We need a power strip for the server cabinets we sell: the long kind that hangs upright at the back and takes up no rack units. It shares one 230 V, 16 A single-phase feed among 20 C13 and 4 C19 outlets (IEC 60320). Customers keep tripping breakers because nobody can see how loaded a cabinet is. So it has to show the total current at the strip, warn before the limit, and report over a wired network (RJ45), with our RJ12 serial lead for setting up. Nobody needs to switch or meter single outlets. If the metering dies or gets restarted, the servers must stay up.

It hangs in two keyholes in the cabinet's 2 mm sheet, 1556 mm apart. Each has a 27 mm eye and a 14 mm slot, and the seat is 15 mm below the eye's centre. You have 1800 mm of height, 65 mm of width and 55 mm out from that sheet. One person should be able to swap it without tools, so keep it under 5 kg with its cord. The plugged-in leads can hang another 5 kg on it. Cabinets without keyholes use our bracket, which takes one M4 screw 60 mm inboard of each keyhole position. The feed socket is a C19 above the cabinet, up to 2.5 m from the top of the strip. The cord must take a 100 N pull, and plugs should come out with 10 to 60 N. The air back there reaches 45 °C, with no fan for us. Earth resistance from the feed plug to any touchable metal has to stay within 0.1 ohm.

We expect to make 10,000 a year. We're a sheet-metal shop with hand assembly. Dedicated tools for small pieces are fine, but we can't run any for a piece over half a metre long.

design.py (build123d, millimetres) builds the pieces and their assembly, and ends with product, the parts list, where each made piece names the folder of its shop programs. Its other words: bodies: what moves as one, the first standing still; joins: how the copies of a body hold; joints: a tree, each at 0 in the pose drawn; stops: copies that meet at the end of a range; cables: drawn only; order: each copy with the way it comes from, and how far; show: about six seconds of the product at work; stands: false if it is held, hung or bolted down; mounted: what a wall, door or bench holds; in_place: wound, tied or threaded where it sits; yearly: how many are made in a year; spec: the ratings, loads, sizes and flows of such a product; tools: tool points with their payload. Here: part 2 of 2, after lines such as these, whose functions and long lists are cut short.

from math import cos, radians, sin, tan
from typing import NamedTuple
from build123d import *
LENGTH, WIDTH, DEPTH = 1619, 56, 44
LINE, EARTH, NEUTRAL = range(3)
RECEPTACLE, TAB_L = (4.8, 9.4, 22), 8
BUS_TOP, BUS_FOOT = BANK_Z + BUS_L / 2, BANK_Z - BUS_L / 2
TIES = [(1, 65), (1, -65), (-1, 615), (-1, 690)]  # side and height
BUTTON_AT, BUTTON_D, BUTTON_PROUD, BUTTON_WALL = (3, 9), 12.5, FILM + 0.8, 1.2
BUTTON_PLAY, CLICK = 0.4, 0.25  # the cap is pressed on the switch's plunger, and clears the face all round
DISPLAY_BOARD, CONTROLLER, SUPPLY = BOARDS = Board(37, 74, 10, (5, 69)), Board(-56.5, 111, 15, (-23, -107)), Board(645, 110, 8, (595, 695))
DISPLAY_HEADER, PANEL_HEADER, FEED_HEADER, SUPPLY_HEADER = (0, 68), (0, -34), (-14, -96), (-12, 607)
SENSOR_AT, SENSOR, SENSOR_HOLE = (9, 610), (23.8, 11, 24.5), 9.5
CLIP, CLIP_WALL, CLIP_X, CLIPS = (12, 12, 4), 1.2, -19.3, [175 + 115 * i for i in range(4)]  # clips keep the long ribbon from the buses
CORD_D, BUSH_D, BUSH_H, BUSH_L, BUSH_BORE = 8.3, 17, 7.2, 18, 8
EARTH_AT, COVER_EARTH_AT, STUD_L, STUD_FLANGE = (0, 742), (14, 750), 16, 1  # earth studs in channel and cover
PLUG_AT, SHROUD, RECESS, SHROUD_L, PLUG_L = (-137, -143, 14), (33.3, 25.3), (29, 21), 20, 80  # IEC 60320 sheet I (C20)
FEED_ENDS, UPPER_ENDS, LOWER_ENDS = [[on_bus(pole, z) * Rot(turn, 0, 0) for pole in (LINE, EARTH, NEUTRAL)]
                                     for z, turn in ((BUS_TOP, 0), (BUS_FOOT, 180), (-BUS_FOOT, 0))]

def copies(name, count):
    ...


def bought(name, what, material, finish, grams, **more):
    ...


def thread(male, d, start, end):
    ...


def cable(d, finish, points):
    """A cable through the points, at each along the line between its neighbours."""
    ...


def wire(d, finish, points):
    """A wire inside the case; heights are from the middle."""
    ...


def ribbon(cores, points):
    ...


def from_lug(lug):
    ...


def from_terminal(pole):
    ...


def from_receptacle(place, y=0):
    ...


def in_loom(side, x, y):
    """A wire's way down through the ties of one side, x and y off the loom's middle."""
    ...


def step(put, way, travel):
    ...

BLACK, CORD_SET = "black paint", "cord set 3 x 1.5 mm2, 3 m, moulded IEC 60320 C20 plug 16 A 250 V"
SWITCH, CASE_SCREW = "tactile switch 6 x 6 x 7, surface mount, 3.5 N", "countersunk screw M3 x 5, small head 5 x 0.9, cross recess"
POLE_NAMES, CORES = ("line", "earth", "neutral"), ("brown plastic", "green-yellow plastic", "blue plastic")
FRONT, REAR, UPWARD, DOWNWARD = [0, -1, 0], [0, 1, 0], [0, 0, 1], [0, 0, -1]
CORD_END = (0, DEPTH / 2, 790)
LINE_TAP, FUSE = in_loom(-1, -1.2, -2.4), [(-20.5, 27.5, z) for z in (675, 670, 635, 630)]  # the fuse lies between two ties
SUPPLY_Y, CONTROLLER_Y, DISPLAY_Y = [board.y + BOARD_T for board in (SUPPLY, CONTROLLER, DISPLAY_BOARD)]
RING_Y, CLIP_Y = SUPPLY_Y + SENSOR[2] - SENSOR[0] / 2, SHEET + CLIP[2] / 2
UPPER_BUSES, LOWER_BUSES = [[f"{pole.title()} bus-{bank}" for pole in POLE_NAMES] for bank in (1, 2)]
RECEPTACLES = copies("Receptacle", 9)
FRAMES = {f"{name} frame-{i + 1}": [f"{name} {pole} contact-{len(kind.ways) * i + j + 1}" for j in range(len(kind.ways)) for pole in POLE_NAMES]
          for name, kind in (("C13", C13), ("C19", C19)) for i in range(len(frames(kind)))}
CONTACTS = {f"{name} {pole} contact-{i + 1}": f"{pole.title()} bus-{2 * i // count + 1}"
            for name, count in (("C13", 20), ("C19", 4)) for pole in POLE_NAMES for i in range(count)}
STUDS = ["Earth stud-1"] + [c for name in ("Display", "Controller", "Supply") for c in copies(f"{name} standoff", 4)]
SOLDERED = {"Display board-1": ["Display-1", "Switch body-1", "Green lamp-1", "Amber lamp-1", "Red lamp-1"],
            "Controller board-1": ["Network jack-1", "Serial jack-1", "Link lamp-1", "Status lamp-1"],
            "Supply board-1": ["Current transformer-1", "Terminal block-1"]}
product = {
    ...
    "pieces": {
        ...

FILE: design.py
        **{name: {"bought": f"3 mm LED lamp on a nylon spacer, {colour}, 2 V 10 mA", "material": "epoxy", "finish": f"{colour} plastic", "grams": 0.25}
           for name, colour in (("Green lamp", "green"), ("Amber lamp", "yellow"), ("Red lamp", "red"), ("Link lamp", "green"), ("Status lamp", "yellow"))},
        **bought("Network jack", "RJ45 jack, vertical, with 1500 V magnetics", "PBT-GF30 V0", "black plastic", 4),

        **bought("Serial jack", "RJ12 jack, vertical", "PBT-GF30 V0", "black plastic", 2),
        **bought("Current transformer", "current transformer 20 A, 1000:1, potted ring core", "PBT-GF30 V0", "black plastic", 16),
        **bought("Terminal block", "screw terminal block, 2 poles, pcb 7.5 mm, 1.5 mm2, 400 V, 10 A", "PA6 V0", "green plastic", 2.5),
        **bought("Receptacle", "push-on receptacle 6.3 x 0.8 with detent, fully insulated, crimp 1.5 to 2.5 mm2, 20 A", "brass, tinned", "blue plastic", 1.2),
        **bought("Cable tie", "cable tie 2.5 x 100, nylon, 80 N", "pa66", "natural white nylon", 0.15, flexible=True),
        **{f"{name} standoff": {"bought": f"tapped weld stud 5 x {board.standoff}, M3, ISO 13918 IT", "material": "mild steel S235", "finish": "copper plated steel",
                                "grams": round(0.15 * board.standoff - 0.2, 1), "threads": thread(False, 3, board.standoff, board.standoff - 6)}
           for name, board in zip(("Display", "Controller", "Supply"), BOARDS)},
        "Board screw": {"bought": "ISO7045 M3x6"}, "Peg screw": {"bought": "ISO7045 M4x8"},
        "Seat washer": {"bought": "ISO7089 M4"}, "Earth nut": {"bought": "ISO4032 M4"},
        **bought("End screw", CASE_SCREW, "steel", "zinc steel", 0.3, threads=thread(True, 3, -0.9, -5)),
        **bought("Side screw", CASE_SCREW, "steel", "blackened steel", 0.3, threads=thread(True, 3, -0.9, -5)),
        **bought("Earth stud", "weld stud M4 x 16, ISO 13918 PT, steel 4.8, copper plated", "mild steel S235", "copper plated steel", 1.35,
                 threads=thread(True, 4, 2, STUD_L)),
        **bought("Earth lug", "bare ring terminal 2.5 mm2, M4", "copper, tinned", "tin", 1.2),
        **bought("Toothed washer", "toothed lock washer DIN 6797 A M4", "spring steel", "zinc steel", 0.1),
        **bought("Ribbon clip", "self-adhesive flat cable clip 12 x 12", "PA6 V0", "white plastic", 0.4),
        **bought("Strain relief", "strain relief bushing for panels 1.2 to 2, hole 14 x 12.6, round cord 7.6 to 8.4", "pa6", "black plastic", 2.1),
        **bought("Plug", CORD_SET, "PVC", "black plastic", 40), **bought("Plug blade", CORD_SET, "brass", "nickel", 1.5),
        **bought("Plug earth blade", CORD_SET, "brass", "nickel", 1.8),
    },
    "bodies": {"frame": [], "button": ["Button-1", "Switch plunger-1"]},
    "joins": [
        *[[frame, "Front channel-1", "snap"] for frame in FRAMES],
        *[[frame, frame.replace("frame", "insert"), "stake"] for frame in FRAMES],  # the frame's studs are upset hot
        *[[tail, bus, "solder"] for tail, bus in CONTACTS.items()],  # the bus is threaded through the tail's eye, then soldered with an iron
        *[[end, bus, "snap"] for end, bus in zip(RECEPTACLES, 2 * UPPER_BUSES + LOWER_BUSES)],
        *[[part, board, "solder"] for board, parts in SOLDERED.items() for part in parts],
        # Capacitor-discharge stud welds, by a machine with a slim chuck
        *[[stud, "Front channel-1", "weld"] for stud in STUDS], ["Earth stud-2", "Rear cover-1", "weld"],
        ["Strain relief-1", "Cord plate-1", "snap"], ["Button-1", "Switch plunger-1", "press"],
        ["Latch pin-1", "Rear cover-1", "snap"],
        ["Overlay-1", "Front channel-1", "glue"],  # its adhesive is screen-printed, and leaves the window and the lamps clear
        *[[liner, "Rear cover-1", "glue"] for liner in copies("Liner", 2)],  # adhesive-backed film
        *[[clip, "Front channel-1", "glue"] for clip in copies("Ribbon clip", len(CLIPS))],
        *[[tie, "Front channel-1", "tie"] for tie in copies("Cable tie", len(TIES))],
    ],
    "joints": [{"name": "press", "type": "slide", "on": "frame", "moves": "button", "at": [BUTTON_AT[0], 0, LENGTH / 2 + BUTTON_AT[1]],
                "axis": REAR, "range": [0, CLICK]}],  # the switch's dome returns it
    "stops": [{"joint": "press", "at": CLICK, "between": ["Switch plunger-1", "Switch body-1"]}],
    "cables": [
        cable(CORD_D, "black plastic", [
            (0, 22, LENGTH / 2 + CORD_END[2]), (0, 22, LENGTH - 4), (0, 22, LENGTH + BUSH_H - 2), (-5, 22, 1635), (-15, 22, 1639.5), (-28, 22, 1634),
            (-45, 22, 1612), (-64, 22, 1562), (-76, 22, 1492), (-78, 22, 1412), (-93, 22, 1271), (-108, 22, 1148), (-100, 22, 1078),
            (-120, 22, 954), (-120, 22, 818), (-139, 22, 670), (-118, 22, 596), (-75, 22, 528), (-61, 22, 451), (-98, 22, 374),
            (-187, 22, 298), (-262, 50, 213), (-293, 80, 131), (-263, 90, 61), (-209, 100, 16), (-158, 35, 5), (-114, -33, 5),
            (-122, -52, 5), (-142, -62, 5), (-168, -84, 5), (-193, -52, 5), (-213, 65, 5), (-259, 125, 12), (-296, 140, 83), (-253, 170, 123),
            (-192, 130, 86), (-154, 70, 35), (PLUG_AT[0], -15, 18), (PLUG_AT[0], PLUG_AT[1] + PLUG_L + 8, PLUG_AT[2]),
            (PLUG_AT[0], PLUG_AT[1] + PLUG_L, PLUG_AT[2])]),
        # Line and neutral wires wear a sleeve from end to end, as a second insulation, and are crimped in their terminals
        # The cord's cores: line through the transformer, earth with slack to its stud
        wire(4, CORES[LINE], [CORD_END, (3, 25, 770), (5, 34, 715), (SENSOR_AT[0], 37, 665), (SENSOR_AT[0], 29, 627),
                              *[(SENSOR_AT[0], RING_Y + 1.5, SENSOR_AT[1] + z) for z in (5, -7)], *from_receptacle(FEED_ENDS[LINE], -1.5)[::-1]]),
        wire(4, CORES[NEUTRAL], [CORD_END, (-6, 27, 770), (-14, 35, 730), *in_loom(-1, 1.5, 1.7), (0, 39, 600), (10, 33, 583),
                                 *from_receptacle(FEED_ENDS[NEUTRAL], -1.5)[::-1]]),
        wire(3, CORES[EARTH], [CORD_END, (-10, 20, 780), (-16, 13, 770), (-8, 9, 768), *from_lug(0)[::-1]]),
        # Earth leads to the buses, and with slack to the cover
        wire(3, CORES[EARTH], [*from_lug(1), (-17, 18, 724), (-16, 28, 718), (-16, 31, 708), *in_loom(-1, 2, -1.8), (-5, 34, 595),
                               *from_receptacle(FEED_ENDS[EARTH])[::-1]]),
        wire(3, CORES[EARTH], [*from_lug(2), (19, 14, 765), (20, 23, 772), (21, 22, 745), (20, 22, 715), (17, 33, 716), *from_lug(3)[::-1]]),
        # Links between the banks
        *[wire(4, CORES[pole], [*from_receptacle(UPPER_ENDS[pole]), *in_loom(1, x, y), *from_receptacle(LOWER_ENDS[pole])[::-1]])
          for pole, (x, y) in enumerate([(-2.3, 0), (1.15, 2), (1.15, -2)])],
        # Taps for the supply, crimped in with the cord's cores and screwed into the terminal block
        wire(3, CORES[LINE], [*from_terminal(0), (-12, 19, 709), (-20, 26, 705), *LINE_TAP[:2], *FUSE[:2]]),
        wire(8, "white plastic", FUSE[1:3]),  # in-line fuse, 1 A slow, 250 V, 5 x 20, ceramic, breaks 1500 A, with crimped leads, in its insulating sleeve
        wire(3, CORES[LINE], [*FUSE[2:], *LINE_TAP[2:], (-12, 33, 590), *from_receptacle(FEED_ENDS[LINE], 2)[::-1]]),
        wire(3, CORES[NEUTRAL], [*from_terminal(1), (-6, 18, 715), (-19, 20, 714), (-22, 32, 708), *in_loom(-1, -2.2, 1.2), (-3, 40, 589),
                                 *from_receptacle(FEED_ENDS[NEUTRAL], 2)[::-1]]),
        # Ribbons: supply to controller in the clips, controller to display. Their plugs in the headers aren't drawn
        *ribbon(6, [(SUPPLY_HEADER[0], SUPPLY_Y, SUPPLY_HEADER[1]), (SUPPLY_HEADER[0], 21, SUPPLY_HEADER[1] - 3), (-16, 22, 590), (CLIP_X, 6, 568),
                    *[(CLIP_X, CLIP_Y, z) for z in (BUS_TOP, *reversed(CLIPS), BUS_FOOT)], (CLIP_X, 6, 108), (-18, 22, 85), (-18, 25, 50),
                    (-17, 29, -40), (FEED_HEADER[0], 29, FEED_HEADER[1] + 4), (FEED_HEADER[0], CONTROLLER_Y, FEED_HEADER[1])]),
        *ribbon(10, [(PANEL_HEADER[0], CONTROLLER_Y, PANEL_HEADER[1]), (0, 29, PANEL_HEADER[1] + 4), (0, 27, 20), (0, 23, DISPLAY_HEADER[1] - 4),
                     (DISPLAY_HEADER[0], DISPLAY_Y, DISPLAY_HEADER[1])]),
    ],

    "order": [
        {"put": ["Front channel-1"]}, step(STUDS, REAR, 45),
        *[{"group": frame.lower(), "steps": [{"put": [frame]}, step(held, REAR, 25), step([frame.replace("frame", "insert")], REAR, 25)]}
          for frame, held in FRAMES.items()],
        step([f"@{frame.lower()}" for frame in FRAMES], FRONT, 45), step(UPPER_BUSES, UPWARD, 700), step(LOWER_BUSES, DOWNWARD, 700),
        {"group": "display", "steps": [{"put": ["Display board-1"]}, step(SOLDERED["Display board-1"] + ["Switch plunger-1"], FRONT, 10),
                                       step(["Button-1"], FRONT, 10)]},
        {"group": "controller", "steps": [{"put": ["Controller board-1"]}, step(SOLDERED["Controller board-1"], FRONT, 10)]},
        {"group": "supply", "steps": [{"put": ["Supply board-1"]}, step(SOLDERED["Supply board-1"], REAR, 10)]},
        *[{"put": [group], "path": [[0, 6, 0], [aside, 0, 0], [0, 40, 0]]} for group, aside in (("@display", -1), ("@controller", -1), ("@supply", 1))],
        step(copies("Board screw", 12), REAR, 40),  # with thread lock
        step(copies("Ribbon clip", len(CLIPS)), REAR, 45),  # slid on to the ribbon, then stuck down
        step(["Cord plate-1"], UPWARD, 45), step(["Foot plate-1"], DOWNWARD, 45), step(copies("End screw", 4), FRONT, 10),
        step(["Plug-1", *copies("Plug blade", 2), "Plug earth blade-1"], UPWARD, 30), step(["Strain relief-1"], UPWARD, 20),
        *[step([copy], REAR, 45) for copy in ("Seat washer-1", "Earth lug-1", "Toothed washer-1", "Earth nut-1",
                                              "Earth lug-2", "Earth lug-3", "Toothed washer-2", "Earth nut-2")],
        *[{"put": RECEPTACLES[i:i + 3], "path": [[0, 0, way * (TAB_L + 1)], [0, 15, 0]]} for i, way in ((0, 1), (3, -1), (6, 1))],
        {"put": copies("Cable tie", len(TIES)), "in_place": "tied"},
        {"group": "cover", "steps": [{"put": ["Rear cover-1"]}, step(["Earth stud-2"], FRONT, 20), step(copies("Liner", 2), FRONT, 20),
                                     *[step([copy], FRONT, 20) for copy in ("Seat washer-2", "Earth lug-4", "Toothed washer-3", "Earth nut-3")]]},
        step(["@cover"], REAR, 20), step(copies("Side screw", 12)[:6], [-1, 0, 0], 10), step(copies("Side screw", 12)[6:], [1, 0, 0], 10),
        step(copies("Peg", 2), REAR, 10), step(copies("Peg screw", 2), REAR, 15),
        step(["Latch pin-1"], FRONT, 60),
        step(["Overlay-1"], FRONT, 10),
    ],
    "show": [{"light": True, "seconds": 2}, *[{"move": {"press": travel}, "seconds": 1} for travel in (CLICK, 0, CLICK, 0)]],
    "stands": False, "mounted": copies("Peg", 2),
    "spec": {
        "grams": 4400, "volts": 230, "watts": 7, "ip": 20,  # grams with cord and wires; watts lost inside while 3680 VA pass through
        "mates": [["C13 frame-1", "C13"], ["C19 frame-1", "C19"], ["Plug-1", "C20"], ["Network jack-1", "RJ45 jack"]],
        # It hangs in the cabinet's keyholes. With the latch pin pulled out and the strip lifted 15, the pegs' heads stand in the eyes and it is free
        "swap": {"pull": UPWARD, "grip": "Front channel-1", "tools": False},
        "amps": {"Line bus-1": 16, "Neutral bus-1": 16, "C13 line contact-1": 10, "C19 line contact-1": 16, "C19 neutral contact-1": 16},
        "live": {copy: 230 for copy in [*UPPER_BUSES, *LOWER_BUSES, *CONTACTS] if "earth" not in copy.lower()},
        "loads": [{"on": "C19 frame-1", "newtons": 60, "way": FRONT}, {"on": "C13 frame-1", "newtons": 50, "way": FRONT},
                  {"on": "C19 insert-1", "newtons": 60, "way": REAR}, {"on": "Strain relief-1", "newtons": 100, "way": UPWARD},
                  {"on": "Latch pin-1", "newtons": 100, "way": DOWNWARD}],
    },
}
